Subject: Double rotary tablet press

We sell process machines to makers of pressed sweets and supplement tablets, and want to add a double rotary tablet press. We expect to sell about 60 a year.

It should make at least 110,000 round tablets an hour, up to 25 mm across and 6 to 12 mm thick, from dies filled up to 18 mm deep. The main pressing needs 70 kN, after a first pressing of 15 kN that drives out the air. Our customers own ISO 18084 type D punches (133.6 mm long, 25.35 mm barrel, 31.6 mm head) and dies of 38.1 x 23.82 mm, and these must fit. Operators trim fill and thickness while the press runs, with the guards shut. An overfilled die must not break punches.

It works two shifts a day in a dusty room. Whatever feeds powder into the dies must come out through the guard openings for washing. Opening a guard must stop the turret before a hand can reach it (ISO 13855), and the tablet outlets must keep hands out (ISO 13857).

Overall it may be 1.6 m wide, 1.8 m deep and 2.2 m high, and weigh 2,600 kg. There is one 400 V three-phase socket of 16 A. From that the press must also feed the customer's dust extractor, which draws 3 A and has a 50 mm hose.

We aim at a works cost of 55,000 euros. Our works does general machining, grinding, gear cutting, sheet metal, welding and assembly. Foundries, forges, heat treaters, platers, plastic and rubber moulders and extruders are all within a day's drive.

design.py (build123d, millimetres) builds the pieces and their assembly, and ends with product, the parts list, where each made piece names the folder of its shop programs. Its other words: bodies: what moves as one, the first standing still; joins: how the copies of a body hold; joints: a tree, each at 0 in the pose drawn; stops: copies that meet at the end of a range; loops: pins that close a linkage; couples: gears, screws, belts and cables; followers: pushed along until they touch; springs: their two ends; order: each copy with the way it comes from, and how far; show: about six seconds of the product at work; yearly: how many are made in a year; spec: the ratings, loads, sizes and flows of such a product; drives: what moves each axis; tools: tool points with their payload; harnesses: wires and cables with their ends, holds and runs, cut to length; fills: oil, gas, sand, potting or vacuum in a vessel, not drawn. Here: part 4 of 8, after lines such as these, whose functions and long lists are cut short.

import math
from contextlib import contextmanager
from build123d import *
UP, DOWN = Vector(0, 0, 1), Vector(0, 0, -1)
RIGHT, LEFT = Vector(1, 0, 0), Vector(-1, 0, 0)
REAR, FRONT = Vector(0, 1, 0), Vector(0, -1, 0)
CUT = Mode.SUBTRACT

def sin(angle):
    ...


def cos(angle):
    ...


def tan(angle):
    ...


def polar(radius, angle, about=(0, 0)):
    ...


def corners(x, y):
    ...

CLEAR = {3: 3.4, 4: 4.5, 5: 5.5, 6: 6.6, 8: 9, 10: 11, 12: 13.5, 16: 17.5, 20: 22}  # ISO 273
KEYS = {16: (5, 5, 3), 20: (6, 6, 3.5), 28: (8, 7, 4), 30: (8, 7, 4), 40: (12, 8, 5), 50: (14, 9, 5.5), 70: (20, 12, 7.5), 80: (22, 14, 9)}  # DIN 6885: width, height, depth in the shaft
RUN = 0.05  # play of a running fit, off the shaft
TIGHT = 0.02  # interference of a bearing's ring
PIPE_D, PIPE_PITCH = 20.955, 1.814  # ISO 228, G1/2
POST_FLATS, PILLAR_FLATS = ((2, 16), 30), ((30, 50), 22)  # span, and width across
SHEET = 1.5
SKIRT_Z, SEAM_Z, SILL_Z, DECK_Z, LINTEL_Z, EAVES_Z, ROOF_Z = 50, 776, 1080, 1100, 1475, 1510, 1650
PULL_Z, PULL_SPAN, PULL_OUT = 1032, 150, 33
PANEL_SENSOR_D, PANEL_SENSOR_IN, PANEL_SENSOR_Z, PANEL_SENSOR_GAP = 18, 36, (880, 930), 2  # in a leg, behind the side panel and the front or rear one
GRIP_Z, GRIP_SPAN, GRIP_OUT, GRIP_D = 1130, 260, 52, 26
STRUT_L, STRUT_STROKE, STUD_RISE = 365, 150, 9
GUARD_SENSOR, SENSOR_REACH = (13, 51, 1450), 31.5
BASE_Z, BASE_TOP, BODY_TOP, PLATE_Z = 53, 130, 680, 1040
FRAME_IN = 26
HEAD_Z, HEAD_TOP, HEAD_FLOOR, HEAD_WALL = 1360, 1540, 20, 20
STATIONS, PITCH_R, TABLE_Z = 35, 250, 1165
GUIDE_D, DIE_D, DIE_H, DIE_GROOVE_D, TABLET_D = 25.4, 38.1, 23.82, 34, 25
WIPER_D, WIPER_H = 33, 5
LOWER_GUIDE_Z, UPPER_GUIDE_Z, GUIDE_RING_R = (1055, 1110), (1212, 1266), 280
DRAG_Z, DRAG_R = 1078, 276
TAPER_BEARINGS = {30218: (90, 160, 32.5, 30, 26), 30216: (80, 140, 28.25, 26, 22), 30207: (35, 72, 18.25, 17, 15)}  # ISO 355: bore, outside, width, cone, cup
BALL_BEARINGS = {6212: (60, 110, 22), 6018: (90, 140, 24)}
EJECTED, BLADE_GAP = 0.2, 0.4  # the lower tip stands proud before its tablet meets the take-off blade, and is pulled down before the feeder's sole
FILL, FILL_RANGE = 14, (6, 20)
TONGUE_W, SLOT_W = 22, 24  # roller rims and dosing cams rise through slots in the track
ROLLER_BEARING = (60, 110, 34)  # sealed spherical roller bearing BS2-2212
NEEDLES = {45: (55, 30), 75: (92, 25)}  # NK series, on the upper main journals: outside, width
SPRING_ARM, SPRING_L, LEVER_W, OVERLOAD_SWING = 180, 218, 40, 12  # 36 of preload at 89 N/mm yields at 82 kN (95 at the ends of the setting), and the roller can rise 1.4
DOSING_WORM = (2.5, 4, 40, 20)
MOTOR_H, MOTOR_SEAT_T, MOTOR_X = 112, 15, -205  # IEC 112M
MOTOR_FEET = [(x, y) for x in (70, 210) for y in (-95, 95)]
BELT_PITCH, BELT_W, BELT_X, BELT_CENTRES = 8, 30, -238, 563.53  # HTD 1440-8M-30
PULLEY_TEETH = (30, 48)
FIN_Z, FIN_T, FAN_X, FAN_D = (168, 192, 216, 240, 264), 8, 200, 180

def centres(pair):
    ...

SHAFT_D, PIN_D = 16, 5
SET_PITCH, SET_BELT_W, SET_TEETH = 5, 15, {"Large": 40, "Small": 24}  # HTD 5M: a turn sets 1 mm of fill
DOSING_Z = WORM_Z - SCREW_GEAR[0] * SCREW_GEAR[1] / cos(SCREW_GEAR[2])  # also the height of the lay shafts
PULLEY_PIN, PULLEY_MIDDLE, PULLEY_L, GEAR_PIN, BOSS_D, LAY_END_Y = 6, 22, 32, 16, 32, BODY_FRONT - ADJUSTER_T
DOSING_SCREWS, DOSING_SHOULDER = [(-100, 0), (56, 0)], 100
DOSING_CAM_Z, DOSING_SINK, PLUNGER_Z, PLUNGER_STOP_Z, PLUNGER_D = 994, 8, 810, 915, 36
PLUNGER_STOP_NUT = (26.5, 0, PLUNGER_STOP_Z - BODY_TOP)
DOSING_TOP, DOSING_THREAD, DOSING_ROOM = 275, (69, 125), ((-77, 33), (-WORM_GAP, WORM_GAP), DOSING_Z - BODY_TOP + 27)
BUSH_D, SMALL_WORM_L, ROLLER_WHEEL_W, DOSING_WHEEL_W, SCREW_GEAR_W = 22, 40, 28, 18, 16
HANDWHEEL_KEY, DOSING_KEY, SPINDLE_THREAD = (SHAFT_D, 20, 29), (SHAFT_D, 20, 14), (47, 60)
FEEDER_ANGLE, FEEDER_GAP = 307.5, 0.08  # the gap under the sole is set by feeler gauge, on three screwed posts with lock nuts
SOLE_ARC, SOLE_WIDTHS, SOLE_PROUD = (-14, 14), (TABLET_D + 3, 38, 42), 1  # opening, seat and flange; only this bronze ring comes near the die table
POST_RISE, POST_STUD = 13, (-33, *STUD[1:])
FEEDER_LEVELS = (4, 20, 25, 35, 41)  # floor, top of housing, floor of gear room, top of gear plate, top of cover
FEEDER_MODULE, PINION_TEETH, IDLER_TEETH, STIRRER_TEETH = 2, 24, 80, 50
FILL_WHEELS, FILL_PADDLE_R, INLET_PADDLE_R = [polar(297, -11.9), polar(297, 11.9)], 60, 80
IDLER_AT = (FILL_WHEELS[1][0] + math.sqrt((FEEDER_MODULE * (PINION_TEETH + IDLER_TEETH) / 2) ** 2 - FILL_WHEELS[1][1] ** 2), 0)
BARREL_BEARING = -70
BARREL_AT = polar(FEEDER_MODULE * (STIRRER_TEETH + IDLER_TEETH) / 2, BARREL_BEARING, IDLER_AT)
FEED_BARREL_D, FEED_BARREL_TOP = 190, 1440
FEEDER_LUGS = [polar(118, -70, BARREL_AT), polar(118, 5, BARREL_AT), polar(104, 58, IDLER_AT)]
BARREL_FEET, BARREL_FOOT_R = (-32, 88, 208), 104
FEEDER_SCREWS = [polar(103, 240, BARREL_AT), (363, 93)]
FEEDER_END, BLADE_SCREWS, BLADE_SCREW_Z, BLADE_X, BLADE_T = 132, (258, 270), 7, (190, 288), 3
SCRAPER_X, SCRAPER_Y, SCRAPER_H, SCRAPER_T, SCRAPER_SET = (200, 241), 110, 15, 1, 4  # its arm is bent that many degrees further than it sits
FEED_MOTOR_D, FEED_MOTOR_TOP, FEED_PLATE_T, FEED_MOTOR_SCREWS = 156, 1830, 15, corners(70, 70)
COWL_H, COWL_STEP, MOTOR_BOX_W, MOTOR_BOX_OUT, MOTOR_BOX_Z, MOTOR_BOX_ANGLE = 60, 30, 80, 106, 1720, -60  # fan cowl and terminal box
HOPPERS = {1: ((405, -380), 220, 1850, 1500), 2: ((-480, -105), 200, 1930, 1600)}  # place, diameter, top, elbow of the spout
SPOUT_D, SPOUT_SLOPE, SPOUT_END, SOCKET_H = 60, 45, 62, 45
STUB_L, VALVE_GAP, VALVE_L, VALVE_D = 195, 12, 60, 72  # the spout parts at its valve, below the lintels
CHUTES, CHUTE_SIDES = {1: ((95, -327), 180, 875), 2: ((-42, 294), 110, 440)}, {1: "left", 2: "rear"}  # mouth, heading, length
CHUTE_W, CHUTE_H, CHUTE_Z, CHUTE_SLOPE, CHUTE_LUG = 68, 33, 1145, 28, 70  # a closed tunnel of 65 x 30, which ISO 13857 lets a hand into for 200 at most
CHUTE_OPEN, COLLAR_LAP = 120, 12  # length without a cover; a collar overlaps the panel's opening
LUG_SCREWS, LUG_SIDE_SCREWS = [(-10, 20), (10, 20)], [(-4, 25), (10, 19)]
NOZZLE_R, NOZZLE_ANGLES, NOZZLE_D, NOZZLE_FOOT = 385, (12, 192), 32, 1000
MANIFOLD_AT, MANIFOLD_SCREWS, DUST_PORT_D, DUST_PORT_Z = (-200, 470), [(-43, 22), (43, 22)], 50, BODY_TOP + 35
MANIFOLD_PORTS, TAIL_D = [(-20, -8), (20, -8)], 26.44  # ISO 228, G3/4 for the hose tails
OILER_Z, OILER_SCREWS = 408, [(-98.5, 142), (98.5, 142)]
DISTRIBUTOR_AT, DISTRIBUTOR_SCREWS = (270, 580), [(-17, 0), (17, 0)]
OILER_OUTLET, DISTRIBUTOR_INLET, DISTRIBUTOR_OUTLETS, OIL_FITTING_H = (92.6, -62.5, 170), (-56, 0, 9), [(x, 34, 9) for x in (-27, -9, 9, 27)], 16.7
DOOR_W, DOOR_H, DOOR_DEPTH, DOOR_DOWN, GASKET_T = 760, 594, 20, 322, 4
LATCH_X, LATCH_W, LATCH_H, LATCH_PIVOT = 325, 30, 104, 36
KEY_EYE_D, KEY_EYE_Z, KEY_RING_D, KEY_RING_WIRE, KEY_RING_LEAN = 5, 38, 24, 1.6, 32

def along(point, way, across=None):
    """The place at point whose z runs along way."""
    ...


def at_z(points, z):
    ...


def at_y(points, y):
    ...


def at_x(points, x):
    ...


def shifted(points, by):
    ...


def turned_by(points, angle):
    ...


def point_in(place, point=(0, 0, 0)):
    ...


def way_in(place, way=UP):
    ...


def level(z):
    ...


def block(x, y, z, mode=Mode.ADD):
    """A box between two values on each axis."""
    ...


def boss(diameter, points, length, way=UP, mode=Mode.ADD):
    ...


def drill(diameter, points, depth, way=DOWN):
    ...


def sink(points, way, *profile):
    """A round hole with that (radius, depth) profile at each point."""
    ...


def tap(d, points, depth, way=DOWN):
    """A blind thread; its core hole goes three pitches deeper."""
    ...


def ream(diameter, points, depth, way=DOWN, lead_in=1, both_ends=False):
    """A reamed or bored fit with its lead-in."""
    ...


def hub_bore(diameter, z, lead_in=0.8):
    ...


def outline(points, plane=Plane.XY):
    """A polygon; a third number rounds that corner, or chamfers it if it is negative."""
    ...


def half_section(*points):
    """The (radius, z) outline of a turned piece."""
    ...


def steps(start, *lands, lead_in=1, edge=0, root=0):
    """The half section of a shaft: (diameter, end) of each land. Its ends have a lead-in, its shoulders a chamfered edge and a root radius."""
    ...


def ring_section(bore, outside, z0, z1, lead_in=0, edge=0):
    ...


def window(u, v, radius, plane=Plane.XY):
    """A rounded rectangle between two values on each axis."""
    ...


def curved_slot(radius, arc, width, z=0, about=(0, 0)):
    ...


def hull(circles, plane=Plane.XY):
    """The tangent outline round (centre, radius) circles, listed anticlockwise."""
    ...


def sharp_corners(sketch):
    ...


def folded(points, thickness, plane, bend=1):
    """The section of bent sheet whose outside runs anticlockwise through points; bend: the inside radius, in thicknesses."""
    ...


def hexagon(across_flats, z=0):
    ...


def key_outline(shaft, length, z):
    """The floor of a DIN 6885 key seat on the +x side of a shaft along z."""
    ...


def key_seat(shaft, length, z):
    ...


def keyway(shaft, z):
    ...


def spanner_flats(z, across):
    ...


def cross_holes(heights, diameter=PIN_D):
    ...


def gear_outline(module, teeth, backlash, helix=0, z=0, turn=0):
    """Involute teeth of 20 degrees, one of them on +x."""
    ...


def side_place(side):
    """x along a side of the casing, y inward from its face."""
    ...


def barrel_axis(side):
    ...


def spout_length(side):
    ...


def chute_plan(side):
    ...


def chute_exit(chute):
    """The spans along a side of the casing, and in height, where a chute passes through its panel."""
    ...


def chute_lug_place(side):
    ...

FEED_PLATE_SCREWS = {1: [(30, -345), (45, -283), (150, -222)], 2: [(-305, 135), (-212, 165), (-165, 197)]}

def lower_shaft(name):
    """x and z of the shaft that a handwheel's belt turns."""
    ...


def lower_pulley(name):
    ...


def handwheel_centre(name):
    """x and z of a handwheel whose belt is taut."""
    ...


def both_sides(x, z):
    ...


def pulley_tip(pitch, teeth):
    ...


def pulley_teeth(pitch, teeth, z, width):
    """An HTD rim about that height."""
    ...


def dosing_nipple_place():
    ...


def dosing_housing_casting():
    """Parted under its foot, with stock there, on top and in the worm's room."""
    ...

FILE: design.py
def make_dosing_housing():
    with BuildPart() as housing:
        add(dosing_housing_casting())
        block((-150, 150), (-60, 60), (0, DOSING_TOP), Mode.INTERSECT)
        extrude(window(*DOSING_ROOM[:2], 6), DOSING_ROOM[2], mode=CUT)
        ream(PLUNGER_D, [(0, 0, DOSING_TOP)], DOSING_TOP - DOSING_SHOULDER)
        ream(20, [(0, 0, DOSING_SHOULDER)], 30)
        drill(BUSH_D, [(-centres(DOSING_WORM), -60, DOSING_Z - BODY_TOP)], 120, REAR)
        drill(8, [(0, 0, PLUNGER_STOP_Z - BODY_TOP)], 30, RIGHT)  # M8
        drill(16, [PLUNGER_STOP_NUT], 5, RIGHT)
        drill(CLEAR[10], at_z(DOSING_SCREWS, 15), 15)
        drill(18, at_z(DOSING_SCREWS, 15), 5, UP)  # spot faces
        with Locations(dosing_nipple_place()):
            drill(16, [(0, 0, 0)], 5, UP)
            drill(6, [(0, 0, 0)], 15)  # M6
    return housing.part


def make_dosing_screw():
    """z = 0 at its worm's axis."""
    shoulder, (relief, tip) = BODY_TOP + DOSING_SHOULDER - DOSING_Z, DOSING_THREAD
    with BuildPart() as screw:
        revolve(steps(-8.5, (SHAFT_D - RUN, 26.8), (20 - RUN, shoulder), (34, shoulder + 8), (19.6, relief), (24, tip), lead_in=1.5, edge=0.5))  # M24
        key_seat(*DOSING_KEY)
        tap(6, [(0, 0, -8.5)], 11, UP)
    return screw.part


def make_dosing_washer():
    with BuildPart() as washer:
        revolve(ring_section(CLEAR[6], 25, 0, 3))
    return washer.part


def plunger_slot():
    """Keeps the plunger from turning and limits the fill."""
    with BuildSketch(Plane(origin=(14, 0, PLUNGER_STOP_Z - PLUNGER_Z + sum(FILL_RANGE) / 2 - FILL), x_dir=UP, z_dir=RIGHT)) as floor:
        SlotCenterToCenter(FILL_RANGE[1] - FILL_RANGE[0], 8.1)
    return floor.sketch


def make_dosing_plunger():
    top = DOSING_CAM_Z - PLUNGER_Z
    with BuildPart() as plunger:
        revolve(steps(0, (PLUNGER_D - RUN, top - 14), (TONGUE_W, top), (14.05, top + 13), edge=0.5))
        tap(24, [(0, 0, 0)], 55, UP)
        extrude(plunger_slot(), 5, mode=CUT)
    return plunger.part


# ---------------------------------------------------------------- Feeders

FLOOR_Z, HOUSING_H, GEAR_FLOOR_Z, GEAR_TOP_Z, COVER_TOP_Z = FEEDER_LEVELS
PUNCH_WAY_R, PUNCH_WAY_Z = PITCH_R + 16, HOUSING_H + 4  # the raised upper punches pass inside and above this
FEEDER_GEAR_Z, IDLER_PIN_D = (GEAR_FLOOR_Z + 0.2, GEAR_TOP_Z - 0.2), 12
FEEDER_BUSHES = {"Pinion": (16, 20, 5), "Shaft": (20, 24, 5), "Stirrer": (25, 30, 5), "Idler": (IDLER_PIN_D + RUN, 18, GEAR_TOP_Z - GEAR_FLOOR_Z - 2 * RUN)}  # bore, seat, length
BUSH_TIGHT, BUSH_EASE = 0.06, 0.11  # pressing in closes an acetal bush by its interference; its bore is eased so that 0.1 of play is left
PADDLE_SQUARES, GEAR_FLATS, INLET_R = {"Filling": 11, "Inlet": 14}, 20, 69
PADDLE_H, PADDLE_HUB_R = HOUSING_H - FLOOR_Z - 0.6, 22


def feeder_outline(z, blades=False):
    with BuildSketch(level(z)) as sketch:
        add(hull([(FILL_WHEELS[0], FILL_PADDLE_R + 9), (BARREL_AT, 112), (IDLER_AT, 92), (FILL_WHEELS[1], FILL_PADDLE_R + 9)]))
        add(hull([(polar(PITCH_R, angle), SOLE_WIDTHS[1] / 2 + 6) for angle in SOLE_ARC]))
        with Locations(*FEEDER_LUGS):
            Circle(22)
        if blades:
            add(window((250, 330), (-FEEDER_END, FEEDER_END), 4))
        fillet(sharp_corners(sketch), 8)
    return sketch.sketch


def inlet_port(z):
    return curved_slot(INLET_R, (BARREL_BEARING - 90, BARREL_BEARING + 90), 24, z, BARREL_AT)


def mirrored(piece):
    with BuildPart() as image:
        mirror(piece, Plane.XZ)
    return image.part

def make_front_feeder_housing():
    with BuildPart() as housing:
        extrude(feeder_outline(SOLE_PROUD, blades=True), HOUSING_H - SOLE_PROUD)
        for side in (-1, 1):
            extrude(window((230, 300), (side * FEEDER_END, side * 260), 6), HOUSING_H, mode=CUT)  # faces for the blades
        extrude(hull([(centre, FILL_PADDLE_R + 2) for centre in FILL_WHEELS], level(FLOOR_Z)), HOUSING_H, mode=CUT)
        extrude(hull([(FILL_WHEELS[0], 30), (BARREL_AT, INLET_PADDLE_R + 3)], level(FLOOR_Z)), HOUSING_H, mode=CUT)
        extrude(curved_slot(PITCH_R, SOLE_ARC, SOLE_WIDTHS[1]), HOUSING_H, mode=CUT)  # seat of the sole
        drill(CLEAR[8], at_z(FEEDER_LUGS, HOUSING_H), HOUSING_H)
        tap(6, at_z(FEEDER_SCREWS, HOUSING_H), 12)
        for side in (-1, 1):
            tap(5, [(x, side * FEEDER_END, BLADE_SCREW_Z) for x in BLADE_SCREWS], 8.2, FRONT * side)
    return housing.part


def make_feeder_sole():
    opening, seat, flange = SOLE_WIDTHS
    with BuildPart() as sole:
        extrude(curved_slot(PITCH_R, SOLE_ARC, flange), SOLE_PROUD)
        extrude(curved_slot(PITCH_R, SOLE_ARC, seat + 2 * TIGHT), FLOOR_Z)
        extrude(curved_slot(PITCH_R, SOLE_ARC, opening), FLOOR_Z, mode=CUT)
    return sole.part


def make_front_gear_plate():
    with BuildPart() as plate:
        extrude(feeder_outline(HOUSING_H), GEAR_TOP_Z - HOUSING_H)
        drill(2 * PUNCH_WAY_R, [(0, 0, PUNCH_WAY_Z)], 20, UP)
        for teeth, places in ((PINION_TEETH, FILL_WHEELS), (IDLER_TEETH, [IDLER_AT]), (STIRRER_TEETH, [BARREL_AT])):
            drill(FEEDER_MODULE * (teeth + 3), at_z(places, GEAR_FLOOR_Z), 20, UP)
        for diameter, places in ((FEEDER_BUSHES["Pinion"][1], FILL_WHEELS), (FEEDER_BUSHES["Shaft"][1], [BARREL_AT]), (IDLER_PIN_D, [IDLER_AT])):
            ream(diameter, at_z(places, GEAR_FLOOR_Z), GEAR_FLOOR_Z - HOUSING_H, lead_in=0.4)
        extrude(inlet_port(HOUSING_H), 20, mode=CUT)
        drill(CLEAR[8], at_z(FEEDER_LUGS, GEAR_TOP_Z), 20)
        drill(CLEAR[6], at_z(FEEDER_SCREWS, GEAR_TOP_Z), 20)
    return plate.part


def make_front_feeder_cover():
    thickness = COVER_TOP_Z - GEAR_TOP_Z
    with BuildPart() as cover:
        extrude(feeder_outline(GEAR_TOP_Z), thickness)
        for diameter, places in ((2 * PUNCH_WAY_R, [(0, 0)]), (CLEAR[8], FEEDER_LUGS), (CLEAR[6], FEEDER_SCREWS)):
            drill(diameter, at_z(places, COVER_TOP_Z), thickness)
        for (bore, seat, length), places in ((FEEDER_BUSHES["Pinion"], FILL_WHEELS), (FEEDER_BUSHES["Stirrer"], [BARREL_AT])):
            drill(bore + 1, at_z(places, COVER_TOP_Z), thickness)  # the lip keeps the bush in
            ream(seat, at_z(places, GEAR_TOP_Z), length, UP, 0.4)
        ream(IDLER_PIN_D, [(*IDLER_AT, GEAR_TOP_Z)], thickness, UP, 0.4)
        drill(5, [(*polar(BARREL_FOOT_R, angle, BARREL_AT), COVER_TOP_Z) for angle in BARREL_FEET], thickness)  # M5
        extrude(inlet_port(GEAR_TOP_Z), thickness, mode=CUT)
    return cover.part


def make_rear_feeder_housing():
    return mirrored(make_front_feeder_housing())


def make_rear_gear_plate():
    return mirrored(make_front_gear_plate())


def make_rear_feeder_cover():
    return mirrored(make_front_feeder_cover())


def paddle(radius, arms, square):
    """It slips onto its square and comes off for washing; a set screw between two arms holds it."""
    with BuildPart() as wheel:
        with BuildSketch() as spider:
            with PolarLocations(radius / 2, arms, 90 + 180 / arms):
                SlotOverall(radius, 5)
            Circle(PADDLE_HUB_R)
            fillet(sharp_corners(spider), 6.5)
            Rectangle(square + RUN, square + RUN, mode=CUT)
        extrude(amount=PADDLE_H)
        drill(5, [(0, 0, PADDLE_H / 2)], PADDLE_HUB_R + 2, REAR)  # M5
    return wheel.part


def make_filling_paddle():
    return paddle(FILL_PADDLE_R, 8, PADDLE_SQUARES["Filling"])


def make_inlet_paddle():
    return paddle(INLET_PADDLE_R, 6, PADDLE_SQUARES["Inlet"])


def square_end(across_flats):
    with PolarLocations(0, 4):
        block((across_flats / 2, 15), (-15, 15), (0, HOUSING_H - 0.3), CUT)


def feeder_teeth(teeth):
    extrude(gear_outline(FEEDER_MODULE, teeth, 0.08 * FEEDER_MODULE, z=FEEDER_GEAR_Z[0]), FEEDER_GEAR_Z[1] - FEEDER_GEAR_Z[0])


def make_paddle_pinion():
    with BuildPart() as pinion:
        revolve(steps(FLOOR_Z + 1, (FEEDER_BUSHES["Pinion"][0] - RUN, COVER_TOP_Z), lead_in=0.5))
        feeder_teeth(PINION_TEETH)
        square_end(PADDLE_SQUARES["Filling"])
    return pinion.part


def make_idler_gear():
    with BuildPart() as gear:
        feeder_teeth(IDLER_TEETH)
        hub_bore(FEEDER_BUSHES["Idler"][1], FEEDER_GEAR_Z, 0.5)
    return gear.part


def make_stirrer_gear():
    with BuildPart() as gear:
        feeder_teeth(STIRRER_TEETH)
        with BuildSketch(level(GEAR_FLOOR_Z)):
            Circle(FEEDER_BUSHES["Stirrer"][0] / 2)
            Rectangle(GEAR_FLATS, 30, mode=Mode.INTERSECT)  # two flats drive it
        extrude(amount=GEAR_TOP_Z - GEAR_FLOOR_Z, mode=CUT)
    return gear.part


COUPLING_D, COUPLING_SPAN, COUPLING_Z = 42, (-59, 32.5), 340  # with the coupling's split hubs off, the feeder slides out under the lintels for washing
STIRRER_TOP, STIRRER_BAR_Z = LINTEL_Z - TABLE_Z - 5, COVER_TOP_Z + 12
STIRRER_BAR = (7.9, 8.03, 70)  # leading end, press seat, reach
STIRRER_KEY = (20, 20, STIRRER_TOP - 12)


def make_stirrer_shaft():
    with BuildPart() as shaft:
        revolve(steps(FLOOR_Z + 1, (FEEDER_BUSHES["Shaft"][0] - 2 * RUN, FEEDER_GEAR_Z[0]), (FEEDER_BUSHES["Stirrer"][0] - RUN, COUPLING_Z + COUPLING_SPAN[0]), (STIRRER_KEY[0], STIRRER_TOP), lead_in=0.5))
        square_end(PADDLE_SQUARES["Inlet"])
        for side in (-1, 1):
            block((side * (GEAR_FLATS - RUN) / 2, 15 * side), (-15, 15), (GEAR_FLOOR_Z, FEEDER_GEAR_Z[1]), CUT)
        key_seat(*STIRRER_KEY)
        cross_holes([STIRRER_BAR_Z], 8)
    return shaft.part


def make_stirrer_bar():
    """Its thinner end slips through the shaft, and a taper leads into the press fit."""
    slip, tight, reach = STIRRER_BAR
    with BuildPart() as bar:
        revolve(half_section((0, -reach), (slip / 2, -reach, -1), (slip / 2, -15), (tight / 2, -13), (tight / 2, reach, -1), (0, reach)))
    return bar.part


def feeder_bush(name):
    bore, seat, length = FEEDER_BUSHES[name]
    with BuildPart() as bush:
        revolve(ring_section(bore + BUSH_EASE, seat + BUSH_TIGHT, 0, length))
        chamfer(bush.edges().group_by(Axis.Z)[0].sort_by(SortBy.RADIUS)[-1], 0.4)
    return bush.part


def make_pinion_bush():
    return feeder_bush("Pinion")


def make_shaft_bush():
    return feeder_bush("Shaft")


def make_idler_bush():
    return feeder_bush("Idler")


def make_stirrer_bush():
    return feeder_bush("Stirrer")


BARREL_Z = TABLE_Z + FEEDER_GAP + COVER_TOP_Z


def spout_mouth(side):
    """In the barrel, which the spout enters from -x."""
    return Vector(-SPOUT_END, 0, HOPPERS[side][3] - spout_length(side) * sin(SPOUT_SLOPE) - BARREL_Z)


def feed_barrel(side):
    with BuildPart() as barrel:
        revolve(ring_section(FEED_BARREL_D - 4, FEED_BARREL_D, 0, FEED_BARREL_TOP - BARREL_Z))
        drill(SPOUT_D, [spout_mouth(side)], 120, Vector(-cos(SPOUT_SLOPE), 0, sin(SPOUT_SLOPE)))
    return barrel.part


def make_front_barrel():
    return feed_barrel(1)


def make_rear_barrel():
    return feed_barrel(2)


def make_barrel_foot():
    with BuildPart() as foot:
        extrude(window((FEED_BARREL_D / 2 - 10, BARREL_FOOT_R + 7), (-9, 9), 4), 3)
        drill(FEED_BARREL_D, [(0, 0, 3)], 3)
        drill(CLEAR[5], [(BARREL_FOOT_R, 0, 3)], 3)
    return foot.part


def make_barrel_lid():
    r = FEED_BARREL_D / 2
    with BuildPart() as lid:
        revolve(half_section((13, 0), (r - 6, 0), (r - 6, -6), (r - 2.3, -6), (r - 2.3, 0), (r, 0), (r, 4), (13, 4)))
    return lid.part


def mitred_tube(length):
    """From the elbow at the origin along z; the short side of the mitre is +x."""
    with BuildPart() as tube:
        revolve(ring_section(SPOUT_D - 4, SPOUT_D, -SPOUT_D, length))
        split(bisect_by=Plane(origin=(0, 0, 0), z_dir=(-sin(45 - SPOUT_SLOPE / 2), 0, cos(45 - SPOUT_SLOPE / 2))))
    return tube.part


def make_spout_socket():
    return mitred_tube(SOCKET_H)


def make_spout_seal():
    """Its lip lies on the hopper's cone."""
    with BuildPart() as seal:
        revolve(ring_section(SPOUT_D - 4, SPOUT_D + 6, 0, 2))
    return seal.part


def make_barrel_stub():
    return ring(SPOUT_D - 4, SPOUT_D, 0, STUB_L)


def make_front_spout():
    return mitred_tube(spout_length(1) - STUB_L - VALVE_GAP)


def make_rear_spout():
    return mitred_tube(spout_length(2) - STUB_L - VALVE_GAP)


def make_feeder_post():
    height = TABLE_Z + FEEDER_GAP + SOLE_PROUD - DECK_Z - POST_RISE
    with BuildPart() as post:
        revolve(steps(*POST_STUD, (35, POST_FLATS[0][1]), (28, height - 15), (35, height), edge=0.5))
        tap(8, [(0, 0, height)], 20)
        spanner_flats(*POST_FLATS)
    return post.part


def make_take_off_blade():
    with BuildPart() as blade:
        block(BLADE_X, (-BLADE_T / 2, BLADE_T / 2), (BLADE_GAP, 14))
        drill(CLEAR[5], [(x, -BLADE_T / 2, BLADE_SCREW_Z) for x in BLADE_SCREWS], BLADE_T, REAR)
    return blade.part


def make_scraper():
    """Its springy arm presses the blade on the die table; the blade lies aslant, and leads loose powder inward."""
    (tip, heel), foot, back = SCRAPER_X, BLADE_SCREWS[0] - 6, FEEDER_END + 16
    with BuildPart() as scraper:
        extrude(folded([(SCRAPER_Y + 5, SCRAPER_H), (SCRAPER_Y, SCRAPER_H), (SCRAPER_Y, -FEEDER_GAP)], SCRAPER_T, Plane.YZ.offset(tip), 2), heel - tip)
        extrude(folded([(FEEDER_END + 5, SCRAPER_H), (FEEDER_END, SCRAPER_H), (FEEDER_END, 2)], SCRAPER_T, Plane.YZ.offset(foot), 2), BLADE_X[1] - foot)
        extrude(outline([(tip, SCRAPER_Y + 5), (heel, SCRAPER_Y + 5), (heel + 7, SCRAPER_Y + 16), (heel + 7, FEEDER_END + 5), (BLADE_X[1], FEEDER_END + 5), (BLADE_X[1], back, 3), (heel - 4, back, 3),
                         (heel - 4, SCRAPER_Y + 10, 2), (tip, SCRAPER_Y + 10, 2)], level(SCRAPER_H)), -SCRAPER_T)
        drill(CLEAR[5], [(x, FEEDER_END, BLADE_SCREW_Z) for x in BLADE_SCREWS], SCRAPER_T, REAR)
    return scraper.part


def feed_motor_plate(side):
    """About the barrel's axis."""
    screws = shifted(FEED_PLATE_SCREWS[side], [-value for value in barrel_axis(side)])
    with BuildPart() as plate:
        with BuildSketch():
            RectangleRounded(170, 170, 15, MOTOR_BOX_ANGLE)
            for screw in screws:
                add(hull([((0, 0), 80), (screw, 16)]))
        extrude(amount=FEED_PLATE_T)
        drill(120, [(0, 0, 0)], FEED_PLATE_T, UP)
        drill(8, at_z(turned_by(FEED_MOTOR_SCREWS, MOTOR_BOX_ANGLE), 0), FEED_PLATE_T, UP)  # M8
        drill(CLEAR[10], at_z(screws, 0), FEED_PLATE_T, UP)
    return plate.part


def make_front_motor_plate():
    return feed_motor_plate(1)


def make_rear_motor_plate():
    return feed_motor_plate(2)


# ---------------------------------------------------------------- Chutes and dust extraction


def chute_place(side):
    return chute_plan(side) * Pos(0, 0, CHUTE_Z) * Rot(0, CHUTE_SLOPE, 0)


def chute(side):
    """Along x from its mouth; the walls are trimmed to pass under the feeder. Tablets enter the left one uphill, so its mouth has an end wall."""
    half, wall, under = CHUTE_W / 2, CHUTE_H - SHEET, (TABLE_Z - 2 - CHUTE_Z) / cos(CHUTE_SLOPE)
    start = 3 * SHEET if side == 1 else 0
    with BuildPart() as trough:
        extrude(folded([(-half, wall), (-half, 0), (half, 0), (half, wall)], SHEET, Plane.YZ.offset(start)), CHUTES[side][2] - start)
        extrude(outline([(0, under), ((wall - under) / tan(CHUTE_SLOPE), wall), (0, wall)], Plane.XZ), CHUTE_W, both=True, mode=CUT)
        if start:
            extrude(folded([(0, under), (0, 0), (start, 0)], SHEET, Plane.XZ), half - start, both=True)
        with Locations(chute_place(side).inverse() * chute_lug_place(side)):
            drill(CLEAR[5], at_y(LUG_SIDE_SCREWS, 1), SHEET + 2, FRONT)
    return trough.part


def chute_cover(side):
    with BuildPart() as cover:
        block((CHUTE_OPEN, CHUTES[side][2]), (-CHUTE_W / 2, CHUTE_W / 2), (0, SHEET))
    return cover.part


def collar_place(side):
    """Just behind the panel, with z outward."""
    return side_place(CHUTE_SIDES[side]) * along((0, 2 * SHEET + 1, 0), FRONT, RIGHT)


def chute_collar(side):
    """Its hole is cut square to the sheet, round the slanting tunnel."""
    place, (across, heights) = collar_place(side).inverse() * chute_place(side), chute_exit(side)
    way = way_in(place, RIGHT)
    edges = [point_in(place, (0, y, z + CHUTE_H / 2)) for y, z in corners(CHUTE_W / 2, CHUTE_H / 2)]
    near, far = [[tuple(edge + way * ((z - edge.Z) / way.Z))[:2] for edge in edges] for z in (0, SHEET)]
    with BuildPart() as collar:
        extrude(window(*[(low - COLLAR_LAP, high + COLLAR_LAP) for low, high in (across, heights)], 5), SHEET)
        extrude(outline([near[0], near[1], far[2], far[3]] if abs(way.X) < 0.01 else [near[0], near[1], near[2], far[2], far[3], far[0]]), SHEET, mode=CUT)
    return collar.part


def make_left_chute():
    return chute(1)


def make_rear_chute():
    return chute(2)


def make_left_chute_cover():
    return chute_cover(1)


def make_rear_chute_cover():
    return chute_cover(2)


def make_left_chute_collar():
    return chute_collar(1)


def make_rear_chute_collar():
    return chute_collar(2)


def make_chute_lug():
    with BuildPart() as lug:
        block((-18, 18), (0, 30), (0, 30))
        drill(CLEAR[6], at_z(LUG_SCREWS, 30), 30)
        tap(5, at_y(LUG_SIDE_SCREWS, 0), 11, REAR)
    return lug.part


def make_dust_nozzle():
    """Rises through the deck at the origin and turns toward -x, over the die table."""
    top, bend = TABLE_Z + 22 - DECK_Z, 2 * NOZZLE_D
    with BuildPart() as nozzle:
        with BuildLine(Plane.XZ) as path:
            FilletPolyline((0, NOZZLE_FOOT - DECK_Z), (0, top), (GUIDE_RING_R + 3 - NOZZLE_R, top), radius=bend)
        with BuildSketch(level(NOZZLE_FOOT - DECK_Z)):
            Circle(NOZZLE_D / 2)
            Circle(NOZZLE_D / 2 - 2, mode=CUT)
        sweep(path=path.wire())
    return nozzle.part


def make_nozzle_flange():
    with BuildPart() as flange:
        extrude(window((-24, 24), (-38, 38), 14), 3)
        drill(NOZZLE_D, [(0, 0, 3)], 3)
        drill(CLEAR[6], [(0, -28, 3), (0, 28, 3)], 3)
    return flange.part


def make_dust_manifold():
    with BuildPart() as manifold:
        block((-52, 52), (-35, 35), (0, 70))
        drill(DUST_PORT_D - 4, [(0, 35, DUST_PORT_Z - BODY_TOP)], 62, FRONT)
        drill(DUST_PORT_D + 0.1, [(0, 35, DUST_PORT_Z - BODY_TOP)], 22, FRONT)
        sink(at_z(MANIFOLD_PORTS, 70), DOWN, (TAIL_D / 2, 0), (TAIL_D / 2, 18), (12.5, 18), (12.5, 35))
        drill(CLEAR[8], at_z(MANIFOLD_SCREWS, 70), 70)
    return manifold.part


def make_dust_port():
    with BuildPart() as port:
        revolve(ring_section(DUST_PORT_D - 4, DUST_PORT_D, 0, 155))
    return port.part


# ---------------------------------------------------------------- Standard parts

CAP_HEADS = {3: (5.5, 2.5), 4: (7, 3), 5: (8.5, 4), 6: (10, 5), 8: (13, 6), 10: (16, 8), 12: (18, 10), 16: (24, 14)}  # ISO 4762: head, key
HEX_HEADS = {8: (13, 5.3), 12: (18, 7.5), 16: (24, 10)}  # ISO 4017
NUTS = {6: (10, 5.2), 8: (13, 6.8), 12: (18, 10.8), 16: (24, 14.8), 20: (30, 18), 36: (55, 31)}  # ISO 4032
LOCK_WASHER_T = 2.5  # DIN 7980, M10
WASHERS = {10: (10.5, 20, 2), 16: (17, 30, 3), 20: (21, 37, 3), 36: (37, 66, 5)}  # ISO 7089


def turned(*points):
    with BuildPart() as piece:
        revolve(half_section(*points))
    return piece.part


def ring(bore, outside, z0, z1):
    with BuildPart() as piece:
        revolve(ring_section(bore, outside, z0, z1))
    return piece.part


def shank(d, length):
    tip = min(0.12 * d, 0.6)
    return [(0, -length), (d / 2 - tip, -length), (d / 2, tip - length), (d / 2, 0)]


def make_cap_screw(d, length):
    head, key = CAP_HEADS[d]
    with BuildPart() as screw:
        revolve(half_section(*shank(d, length), (head / 2, 0), (head / 2, 0.9 * d), (head / 2 - 0.09 * d, d), (0, d)))
        extrude(hexagon(key, d), -0.55 * d, mode=CUT)
    return screw.part


def make_button_screw(d, length):
    with BuildPart() as screw:
        with BuildSketch(Plane.XZ):
            with BuildLine():
                Polyline((0.38 * d, 0.55 * d), (0, 0.55 * d), *shank(d, length), (0.875 * d if d > 5 else 0.95 * d, 0))
                RadiusArc((0.38 * d, 0.55 * d), (0.875 * d if d > 5 else 0.95 * d, 0), d)
            make_face()
        revolve()
        extrude(hexagon(0.62 * d, 0.55 * d), -0.35 * d, mode=CUT)
    return screw.part


def make_hex_screw(d, length):
    with BuildPart() as screw:
        revolve(half_section(*shank(d, length), (0, 0)))
        extrude(hexagon(HEX_HEADS[d][0]), HEX_HEADS[d][1])
    return screw.part


def make_set_screw(d, length):
    with BuildPart() as screw:
        revolve(half_section(*shank(d, length), (0, 0)))
        extrude(hexagon(d / 2), -0.39 * length, mode=CUT)
    return screw.part


def make_nut(d):
    with BuildPart() as nut:
        extrude(hexagon(NUTS[d][0]), NUTS[d][1])
        drill(d, [(0, 0, 0)], NUTS[d][1], UP)
    return nut.part


def make_washer(d):
    return ring(*WASHERS[d][:2], 0, WASHERS[d][2])


def make_dowel(d, length):
    with BuildPart() as pin:
        revolve(steps(0, (d, length), lead_in=0.4))
    return pin.part


def make_key(shaft, length):
    width, height, _ = KEYS[shaft]
    with BuildPart() as key:
        with BuildSketch():
            SlotOverall(length, width)
        extrude(amount=height)
        chamfer(key.edges().filter_by(Plane.XY), 0.3)
    return key.part


def make_lock_nut(thread, outside):
    with BuildPart() as nut:
        revolve(ring_section(thread, outside, 0, 18))
        with PolarLocations(outside / 2, 4):
            block((-3.5, 1), (-4, 4), (0, 18), CUT)
    return nut.part


def make_clinch_nut():
    return turned((3, -0.9), (4.35, -0.9), (4.35, 0), (5.5, 0), (5.5, 4), (3, 4))


def make_board_pillar():
    with BuildPart() as pillar:
        extrude(hexagon(5.5), 10)
        boss(3, [(0, 0, 0)], 6, DOWN)
        drill(3, [(0, 0, 10)], 7)
    return pillar.part


# ---------------------------------------------------------------- Bought: bearings, seals and drive parts


def make_bearing_cup(size):
    bore, outside, _, _, width = TAPER_BEARINGS[size]
    section = (outside - bore) / 2
    return turned((outside / 2, 0, -1.5), (outside / 2, width), (outside / 2 - 0.14 * section, width), (outside / 2 - 0.35 * section, 0))


def make_bearing_cone(size):
    bore, outside, back, width, cup = TAPER_BEARINGS[size]
    section, race = (outside - bore) / 2, outside / 2 - 0.03
    face = back - width
    return turned((bore / 2, face), (race - (0.35 - 0.21 * face / cup) * section, face), (race - 0.14 * section, cup), (bore / 2 + 0.45 * section, back - 2), (bore / 2 + 0.45 * section, back), (bore / 2, back, -1.5))


def make_inner_ring(size):
    bore, _, width = BALL_BEARINGS[size]
    return turned((bore / 2, 0, -1.5), (bore / 2 + 8, 0), (bore / 2 + 8, width), (bore / 2, width, -1.5))


def make_outer_ring(size):
    bore, outside, width = BALL_BEARINGS[size]
    seal, land = bore / 2 + 8.05, outside / 2 - 8
    return turned((seal, 0.3), (land, 0.3), (land, 0), (outside / 2, 0, -1.5), (outside / 2, width, -1.5), (land, width), (land, width - 0.3), (seal, width - 0.3))


def make_roller_inner_ring():
    bore, _, width = ROLLER_BEARING
    half = [(bore / 2, 0, -1), (38.8, 0), (38.8, 4), (36, 4)]
    return turned(*half, *[(r, width - z, *corner) for r, z, *corner in half[::-1]])


def make_needle_bearing(journal):
    """Without an inner ring: its needles run on the hardened journal."""
    outside, width = NEEDLES[journal]
    with BuildPart() as bearing:
        revolve(ring_section(journal, outside, 0, width, 0.5, 0.8))
    return bearing.part


def make_roller_outer_ring():
    """With its rollers and both seals."""
    _, outside, width = ROLLER_BEARING
    half = [(36.03, 4.05), (38.83, 4.05), (38.83, 0.5), (50, 0.5), (50, 0), (outside / 2, 0, -1.5)]
    return turned(*half, *[(r, width - z, *corner) for r, z, *corner in half[::-1]])


def make_flanged_bush():
    return turned((SHAFT_D / 2, -13), (11, -13), (11, 0), (14, 0), (14, 3), (SHAFT_D / 2, 3))


def make_shaft_seal(shaft, outside, width):
    r, bore = shaft / 2, outside / 2
    return turned((r + 1.5, 0), (bore, 0), (bore, width), (bore - 2.4, width), (bore - 2.4, 2), (r + 3, 2), (r + 3, 0.95 * width), (r + 1.5, 0.95 * width), (r, 0.72 * width))


def make_punch_wiper():
    return ring(GUIDE_D, WIPER_D, 0, WIPER_H)


def make_drag_band():
    return ring(2 * DRAG_R, 2 * DRAG_R + 8, -2.5, 2.5)


def make_o_ring(bore, cord):
    with BuildPart() as seal:
        Torus((bore + cord) / 2, cord / 2)
    return seal.part


def make_grease_nipple():
    with BuildPart() as nipple:
        revolve(half_section(*shank(6, 5.5), (3, 3), (2.4, 4.5), (2.4, 6), (3.25, 8), (1.4, 10.5), (0, 10.5)))
        extrude(hexagon(7), 3)
    return nipple.part


def make_oil_fitting():
    with BuildPart() as fitting:
        revolve(half_section((1.25, -5), (3, -5, -0.5), (3, 0), (4.9, 0), (4.9, 14.5), (3.2, 14.5), (3.2, 15.5), (4.6, 15.5), (4.6, OIL_FITTING_H), (2, OIL_FITTING_H), (2, 3), (1.25, 3)))
        extrude(hexagon(10), 3)
        drill(2.5, [(0, 0, 3)], 3)
    return fitting.part


def make_oil_distributor():
    """Its back on z = 0; the inlet is at the -x end, the outlets point along y."""
    with BuildPart() as distributor:
        block((-42, 42), (-10, 10), (0, 18))
        boss(11, DISTRIBUTOR_OUTLETS, 24, FRONT)
        boss(11, [DISTRIBUTOR_INLET], 14, RIGHT)
        drill(CLEAR[6], at_z(DISTRIBUTOR_SCREWS, 18), 18)
    return distributor.part


def make_screw_plug():
    with BuildPart() as plug:
        revolve(steps(-14, (PIPE_D, 0), (26, 4), lead_in=0.5))
        extrude(hexagon(19, 4), 8)
    return plug.part


def make_hose_tail():
    with BuildPart() as tail:
        revolve(steps(-14, (26.44, 0), (NOZZLE_D, 45)))  # G3/4
        extrude(hexagon(NOZZLE_D + 1), 9)
        drill(21, [(0, 0, 45)], 59)
    return tail.part


def make_mount_cup():
    return turned((10, 0), (73.6, 0), (80, -6.4), (80, -40), (72.8, -40), (72.8, -12), (10, -12))


def make_mount_pad():
    return turned((0, -BASE_Z), (72.5, -BASE_Z), (72.5, -12), (0, -12))


def make_mount_stud():
    with BuildPart() as stud:
        boss(20, [(0, 0, -12)], 130)  # M20 x 1.5
        block((-6.5, 6.5), (-6.5, 6.5), (118, 130))
    return stud.part


GLANDS, GLAND_L = {"Main motor": along((70, 0, MOTOR_H + 138), LEFT), "Brake": along((70, -32, MOTOR_H + 138), LEFT), "Oiler": along((-37.6, -30, 205), LEFT), "Panel sensor": along((13, 0, 16), RIGHT),
                   "Feeder motor": along((89, 0, MOTOR_BOX_Z - MOTOR_BOX_W / 2 + 1 - HEAD_TOP - FEED_PLATE_T), DOWN, REAR)}, 18


def gland(place, across_flats):
    extrude(place * hexagon(across_flats), 4)
    extrude(place * hexagon(across_flats, 8), GLAND_L - 11)
    boss(across_flats - 3, [place.position], GLAND_L, way_in(place))


def make_main_motor():
    """IEC 112M on its feet, with a spring-applied brake under its cowl; x = 0 at the shaft's shoulder."""
    with BuildPart() as motor:
        with Locations(along((0, 0, MOTOR_H), RIGHT, UP)):
            add(turned((17.55, 2), (45, 2), (92, 28), (92, 245), (110, 245), (110, 378), (96, 392), (0, 392), (0, 240), (17.55, 240), (17.55, 186), (50.5, 186), (50.5, 79), (17.55, 79)))
            with PolarLocations(0, 20, 9):
                block((90, 109), (-2, 2), (42, 245))
        for side in (-1, 1):
            block((50, 230), (side * 55, side * 112), (0, 14))
            block((50, 230), (side * 55, side * 68), (0, 55))
        extrude(window((70, 180), (-55, 55), 8, level(MOTOR_H + 70)), 94)  # terminal box
        gland(GLANDS["Main motor"], 24)
        gland(GLANDS["Brake"], 17)
        boss(10, [(275, 0, MOTOR_H + 105)], 75)  # lever that lifts the brake for turning by hand
        drill(26, at_z(MOTOR_FEET, 14), 200, UP)
        drill(12, at_z(MOTOR_FEET, 14), 14)
    return motor.part


def make_main_motor_shaft():
    with BuildPart() as shaft:
        revolve(steps(-239.9, (35, -185), (100, -80), (35, 0), (28, 60)))
        key_seat(28, 50, 30)
        drill(10, [(0, 0, 60)], 22)  # M10
    return shaft.part


def make_shaft_fan():
    """Its slit hub is clamped on the worm shaft, and it blows along the gear case's fins."""
    with BuildPart() as fan:
        with PolarLocations(0, 6, 30):
            with Locations(Rot(-35, 0, 0)):
                block((20, FAN_D / 2 - 2), (-20, 20), (-1.5, 1.5))
        boss(60, [(0, 0, -14)], 42)
        drill(35 + TIGHT, [(0, 0, -14)], 42, UP)
        block((0, 31), (-0.8, 0.8), (14, 28), CUT)
        boss(10, [(24, -22, 21)], 44, REAR)  # clamp screw
    return fan.part


def timing_belt(pitch, teeth, span, width):
    """Round two pulleys, the second on +x; without its teeth"""
    tips = [((x, 0), pulley_tip(pitch, count)) for x, count in zip((0, span), teeth)]
    with BuildPart() as belt:
        extrude(hull([(centre, radius + 0.3 * pitch) for centre, radius in tips]), width / 2, both=True)
        extrude(hull(tips), width / 2, both=True, mode=CUT)
    return belt.part


def make_belt():
    return timing_belt(BELT_PITCH, PULLEY_TEETH[::-1], BELT_CENTRES, BELT_W)


def make_adjuster_belt(name):
    return timing_belt(SET_PITCH, (SET_TEETH["Large"], SET_TEETH[lower_pulley(name)]), math.dist(handwheel_centre(name), lower_shaft(name)), SET_BELT_W)


def make_adjuster_pulley(size, flanges=(UP, DOWN)):
    with BuildPart() as wheel:
        pulley_teeth(SET_PITCH, SET_TEETH[size], PULLEY_MIDDLE, 20)
        for side in flanges:
            boss(2 * pulley_tip(SET_PITCH, SET_TEETH[size]) + 7, [UP * PULLEY_MIDDLE + side * 8.5], 1.5, side)
        boss(BOSS_D, [(0, 0, 0)], PULLEY_L)
        drill(SHAFT_D, [(0, 0, PULLEY_L)], PULLEY_L)
        cross_holes([PULLEY_PIN])
    return wheel.part


def make_overload_spring():
    """ISO 10243, 50 x 254 free."""
    with BuildPart() as spring:
        revolve(ring_section(26.2, 48, 0, SPRING_L))
        for k in range(1, 18):
            revolve(ring_section(41.5, 49, SPRING_L * k / 18 - 1.5, SPRING_L * k / 18 + 1.5), mode=CUT)
    return spring.part


PANEL_SENSOR_REACH = FRAME_IN - SHEET - PANEL_SENSOR_GAP


def make_panel_sensor():
    """M18 x 1; z = 0 under its lock nut. The gland of its terminal chamber takes two cables."""
    with BuildPart() as sensor:
        revolve(steps(-PANEL_SENSOR_REACH, (PANEL_SENSOR_D, 6), lead_in=0.5))
        extrude(hexagon(24), 4)
        extrude(window((-13, 13), (-13, 13), 3, level(5)), 22)
        gland(GLANDS["Panel sensor"], 17)
    return sensor.part


def make_sensor():
    """M12 x 1; z = 0 under its lock nut."""
    with BuildPart() as sensor:
        revolve(steps(-SENSOR_REACH, (12, 60 - SENSOR_REACH), lead_in=0.5))
        extrude(hexagon(17), 4)
    return sensor.part


def make_oiler():
    """Its back on y = 0."""
    with BuildPart() as oiler:
        extrude(window((-85.5, 85.5), (-121, -6), 12), 130)  # tank
        block((-89.5, 89.5), (-125, 0), (130, 140))
        block((-107.5, 107.5), (-6, 0), (130, 154))
        block((-37.6, 80.6), (-117, -8), (140, 250))  # pump and timer
        boss(34.4, [(-62.4, -62.5, 140)], 22)  # filler
        boss(14, [OILER_OUTLET], 14, LEFT)
        gland(GLANDS["Oiler"], 15)
        drill(7, at_y(OILER_SCREWS, 0), 6, FRONT)
    return oiler.part


# ---------------------------------------------------------------- Bought: feeder motors and fittings

FEED_MOTOR_Z = HEAD_TOP + FEED_PLATE_T


def make_feeder_motor():
    """z = 0 under its flange."""
    r, top, nose, half = FEED_MOTOR_D / 2, FEED_MOTOR_TOP - FEED_MOTOR_Z, -12, MOTOR_BOX_W / 2
    cowl = [(r, top - COWL_H), (r, top - COWL_STEP, 2), (r - 3, top - COWL_STEP + 3), (r - 3, top, 14), (r - 20, top), (r - 20, top - 2), (0, top - 2)]
    lid = Plane(along((MOTOR_BOX_OUT, 0, MOTOR_BOX_Z - FEED_MOTOR_Z), RIGHT, REAR))
    with BuildPart() as motor:
        revolve(half_section((0, 30), (17.55, 30), (17.55, nose), (60 - RUN, nose), (60 - RUN, 0), (66, 0), (66, top - COWL_H), *cowl))
        extrude(window((-85, 85), (-85, 85), 15), 10)
        with PolarLocations(0, 24, 7.5):
            block((64, r - 1), (-1.5, 1.5), (60, top - COWL_H))
        with PolarLocations(0, 3, 60):
            boss(8, [(r - 1, 0, top - COWL_H + 10)], 4, RIGHT)  # the cowl's screws
        for radius in (20, 34, 48):
            for quarter in range(0, 360, 90):
                extrude(curved_slot(radius, (quarter + 15, quarter + 75), 7, top - 2), -8, mode=CUT)  # air inlet
        extrude(window((1 - half, half - 1), (1 - half, half - 1), 7, lid), 50 - MOTOR_BOX_OUT)  # terminal box
        extrude(window((-half, half), (-half, half), 8, lid), -6)
        with Locations(lid):
            boss(7, at_z(corners(half - 8, half - 8), 0), 2)
        gland(GLANDS["Feeder motor"], 19)
        drill(CLEAR[8], at_z(FEED_MOTOR_SCREWS, 10), 10)
    return motor.part


def make_feeder_motor_output():
    """With its key; z = 0 just under the coupling's upper hub."""
    shaft, length, _ = STIRRER_KEY
    with BuildPart() as output:
        revolve(steps(1, (shaft, COUPLING_SPAN[1] + 1), (35, 79.8), lead_in=0.5))
        extrude(key_outline(shaft, length, 17), KEYS[shaft][1])
    return output.part


def make_feeder_coupling():
    """A ball-detent torque limiter between two split hubs, and the screws that draw their shells together."""
    shaft, (low, high) = STIRRER_KEY[0], COUPLING_SPAN
    hubs = [(low, STIRRER_TOP - COUPLING_Z), (1, high)]
    screws = [point for hub in hubs for point in both_sides(14.5, sum(hub) / 2)]
    with BuildPart() as coupling:
        revolve(ring_section(shaft, COUPLING_D, low, high, edge=1))
        revolve(ring_section(shaft, 60, hubs[0][1] + 1, 0, edge=1))
        for hub in hubs:
            keyway(shaft, hub)
            block((-0.6, 0.6), (-COUPLING_D, COUPLING_D), hub, CUT)
        drill(10.5, at_x(screws, 6), COUPLING_D / 2, RIGHT)
        boss(10, at_x(screws, 6), 6, RIGHT)
        boss(6, at_x(screws, 6), 12, LEFT)
    return coupling.part

def make_v_ring():
    """Turns with the stirrer shaft; its lip on the cover keeps powder out of the gears."""
    r = (FEEDER_BUSHES["Stirrer"][0] - RUN) / 2
    return turned((r, 1.5), (r + 3.5, 0), (r + 4, 0), (r + 4, 0.6), (r + 1.5, 2), (r + 4, 2), (r + 4, 6), (r, 6))


def make_spout_valve():
    """A butterfly valve about z = 0; its two sockets are clamped on the tubes."""
    with BuildPart() as valve:
        boss(VALVE_D, [(0, 0, -VALVE_L / 2)], VALVE_L)
        boss(20, [(0, -VALVE_D / 2 - 2, 0)], VALVE_D + 8, REAR)
        boss(10, [(VALVE_D / 2, -14, z) for z in (-20, 20)], 28, REAR)  # clamp screws
        drill(SPOUT_D - 4, [(0, 0, VALVE_L / 2)], VALVE_L)
        for way in (UP, DOWN):
            drill(SPOUT_D, [way * (VALVE_GAP / 2)], VALVE_L, way)
        drill(8, [(0, VALVE_D, 0)], 1.5 * VALVE_D, FRONT)
    return valve.part


def make_spout_flap():
    """Open, with its spindle and its lever."""
    lever = VALVE_D / 2 + 6 + RUN
    with BuildPart() as flap:
        boss(8 - RUN, [(0, 1 - VALVE_D / 2, 0)], VALVE_D + 8, REAR)
        boss(SPOUT_D - 4.4, [(-1, 0, 0)], 2, RIGHT)
        extrude(hull([((0, 0), 9), ((0, 55), 5)], Plane.XZ.offset(-lever)), -5)
    return flap.part


def make_ball_stud():
    """About its ball; the thread points to -z."""
    with BuildPart() as stud:
        Sphere(4)
        boss(4.3, [(0, 0, 0)], STUD_RISE, DOWN)
        extrude(hexagon(8, -STUD_RISE), 3)
        boss(6, [(0, 0, -STUD_RISE)], 6, DOWN)  # M6
    return stud.part


def ball_socket():
    """About its ball, open toward -x, with its shank along z."""
    boss(13, [(-2.2, 0, 0)], 8, RIGHT)
    boss(8, [(0, 0, 5)], 13)
    Sphere(4.05, rotation=(0, 90, 0), mode=CUT)


STRUT_TUBE_END = 193


def make_strut_tube():
    with BuildPart() as tube:
        ball_socket()
        revolve(half_section((0, 18), (7.5, 18, 3), (7.5, STRUT_TUBE_END, 1.5), (3.05, STRUT_TUBE_END), (3.05, STRUT_TUBE_END - 13), (6.05, STRUT_TUBE_END - 13), (6.05, STRUT_TUBE_END - 19 - STRUT_STROKE), (0, STRUT_TUBE_END - 19 - STRUT_STROKE)))
    return tube.part


def make_strut_rod():
    piston = STRUT_L - STRUT_TUBE_END + 13
    with BuildPart() as rod:
        ball_socket()
        revolve(steps(17, (6, piston), (12, piston + 6), lead_in=0.5))
    return rod.part


def make_grip_tube():
    return ring(GRIP_D - 4, GRIP_D - 1, 15 - GRIP_SPAN / 2, GRIP_SPAN / 2 - 15)


def grip_shank(cap):
    """The rounded shank at a handle's end; its outer side is the cap, which is kept or cut away."""
    r, top = GRIP_D / 2, GRIP_OUT + GRIP_D / 2
    with BuildPart() as body:
        extrude(outline([(-16, 0), (15, 0), (15, top), (-16, top, 20)], Plane.XZ), r, both=True)
        fillet([edge for edge in body.edges() if abs(edge.center().Y) > r - 0.1 and edge.center().X < 14 and edge.center().Z > 1], 10)
        extrude(outline([(-20, 0), (-6, 0), (-6, top / 2), (2, top + 1), (-20, top + 1)], Plane.XZ), r, both=True, mode=cap)
    return body.part


def make_grip_end():
    """Stands on the pane; the tube leaves along x."""
    with BuildPart() as end:
        add(grip_shank(CUT))
        boss(GRIP_D - 4, [(15, 0, GRIP_OUT)], 15, RIGHT)
        drill(8, [(0, 0, 0)], 14, UP)  # M8
    return end.part


def make_grip_cap():
    return grip_shank(Mode.INTERSECT)


def make_pull_handle():
    half = PULL_SPAN / 2
    with BuildPart() as handle:
        with BuildLine(Plane.XZ) as bow:
            FilletPolyline((-half, 0), (-half, PULL_OUT - 5), (half, PULL_OUT - 5), (half, 0), radius=14)
        with BuildSketch():
            with Locations((-half, 0)):
                Circle(5)
        sweep(path=bow.wire())
        drill(5, [(-half, 0, 0), (half, 0, 0)], 11, UP)  # M5
    return handle.part


def make_star_knob():
    """DIN 6336, 40."""
    with BuildPart() as knob:
        with BuildSketch(level(13)) as star:
            Circle(20)
            with PolarLocations(22.5, 7):
                Circle(6, mode=CUT)
            fillet(star.vertices(), 2.5)
        extrude(amount=13)
        fillet(knob.faces().sort_by(Axis.Z)[-1].edges(), 2)
        boss(14, [(0, 0, 0)], 13)
        drill(8, [(0, 0, 26)], 26)
    return knob.part


def make_star_knob_stud():
    with BuildPart() as stud:
        revolve(steps(-20, (8, 26), lead_in=0.6))  # M8
    return stud.part


def make_knurled_screw():
    """DIN 464, M8 x 55."""
    return turned(*shank(8, 55), (8, 0), (8, 12), (15, 12, 0.6), (15, 18, 0.6), (0, 18))


# ---------------------------------------------------------------- Bought: console
# Panel parts have z outward from the sheet's face.

LATCH_DEPTH = DOOR_DEPTH + 4.05


def make_latch_case():
    with BuildPart() as case:
        extrude(window((-LATCH_W / 2, LATCH_W / 2), (-LATCH_H / 2, LATCH_H / 2), 2), 2)
        extrude(window((3 - LATCH_W / 2, LATCH_W / 2 - 3), (3 - LATCH_H / 2, LATCH_H / 2 - 3), 2), 0.1 - LATCH_DEPTH)
        barbs(LATCH_W - 6, 60, SHEET)
        drill(12.1, [(0, LATCH_PIVOT, 2)], 30)
    return case.part


def make_latch_lever():
    """About its spindle."""
    tail = 4 - LATCH_H / 2 - LATCH_PIVOT
    with BuildPart() as lever:
        extrude(window((-11, 11), (tail, 12), 2, level(2.05)), 3)
        boss(16, [(0, 0, 5)], 2)
        boss(12, [(0, 0, 3)], LATCH_DEPTH + 3, DOWN)
        block((-4, 4), (-4, 4), (-LATCH_DEPTH - 2.8, -LATCH_DEPTH))
        drill(5, [(0, 0, -LATCH_DEPTH - 3)], 12, UP)  # M5
        drill(14, [(0, tail + 22, 6)], 2.5)  # key hole
        for y in (3, 6, 9):
            block((-11, 11), (tail + y, tail + y + 1), (4.3, 6), CUT)
    return lever.part


def make_latch_tongue():
    with BuildPart() as tongue:
        extrude(window((-10, 48), (-10, 10), 6), 3)
        block((-4, 4), (-4, 4), (0, 3), CUT)
    return tongue.part


def barbs(width, length, sheet):
    """Spring catches on both sides of a body, behind the sheet."""
    for side in (-1, 1):
        edge = side * width / 2
        extrude(outline([(edge - side, -sheet), (edge + side * 0.6, -sheet), (edge - side, -sheet - 10)], Plane.XZ), length / 2, both=True)


def make_control_collar():
    return turned((0, -18), (11, -18), (11, 0), (14.75, 0), (14.75, 7), (13.5, 8), (11.8, 8), (11.8, 2), (0, 2))  # M22 x 1


def make_contact_block():
    """z = 0 on the sheet's back."""
    with BuildPart() as contacts:
        boss(29, [(0, 0, 0)], 8, DOWN)
        block((-15, 15), (-21, 21), (-50, -8))
        drill(22, [(0, 0, 0)], 18)
    return contacts.part


def make_button_cap():
    return turned((0, 6), (11.7, 6), (11.7, 13, 1.5), (0, 13))


def make_lamp():
    return turned((0, -18), (11, -18), (11, 0), (14.5, 0), (14.5, 12, 3), (0, 12))  # M22 x 1


def make_selector_knob():
    with BuildPart() as knob:
        boss(23.4, [(0, 0, 2.05)], 7)
        extrude(outline([(-11, 9), (11, 9), (11, 22, 3), (-11, 20, 3)], Plane.YZ), 3.5, both=True)
    return knob.part


def make_switch_key():
    with BuildPart() as key:
        boss(23.4, [(0, 0, 2.05)], 16)
        extrude(outline([(-4, 18), (4, 18), (4, 23), (11, 26, 3), (11, 44, 8), (-11, 44, 8), (-11, 26, 3), (-4, 23)], Plane.YZ), 1, both=True)
        drill(KEY_EYE_D, [(-1, 0, KEY_EYE_Z)], 2, RIGHT)
    return key.part
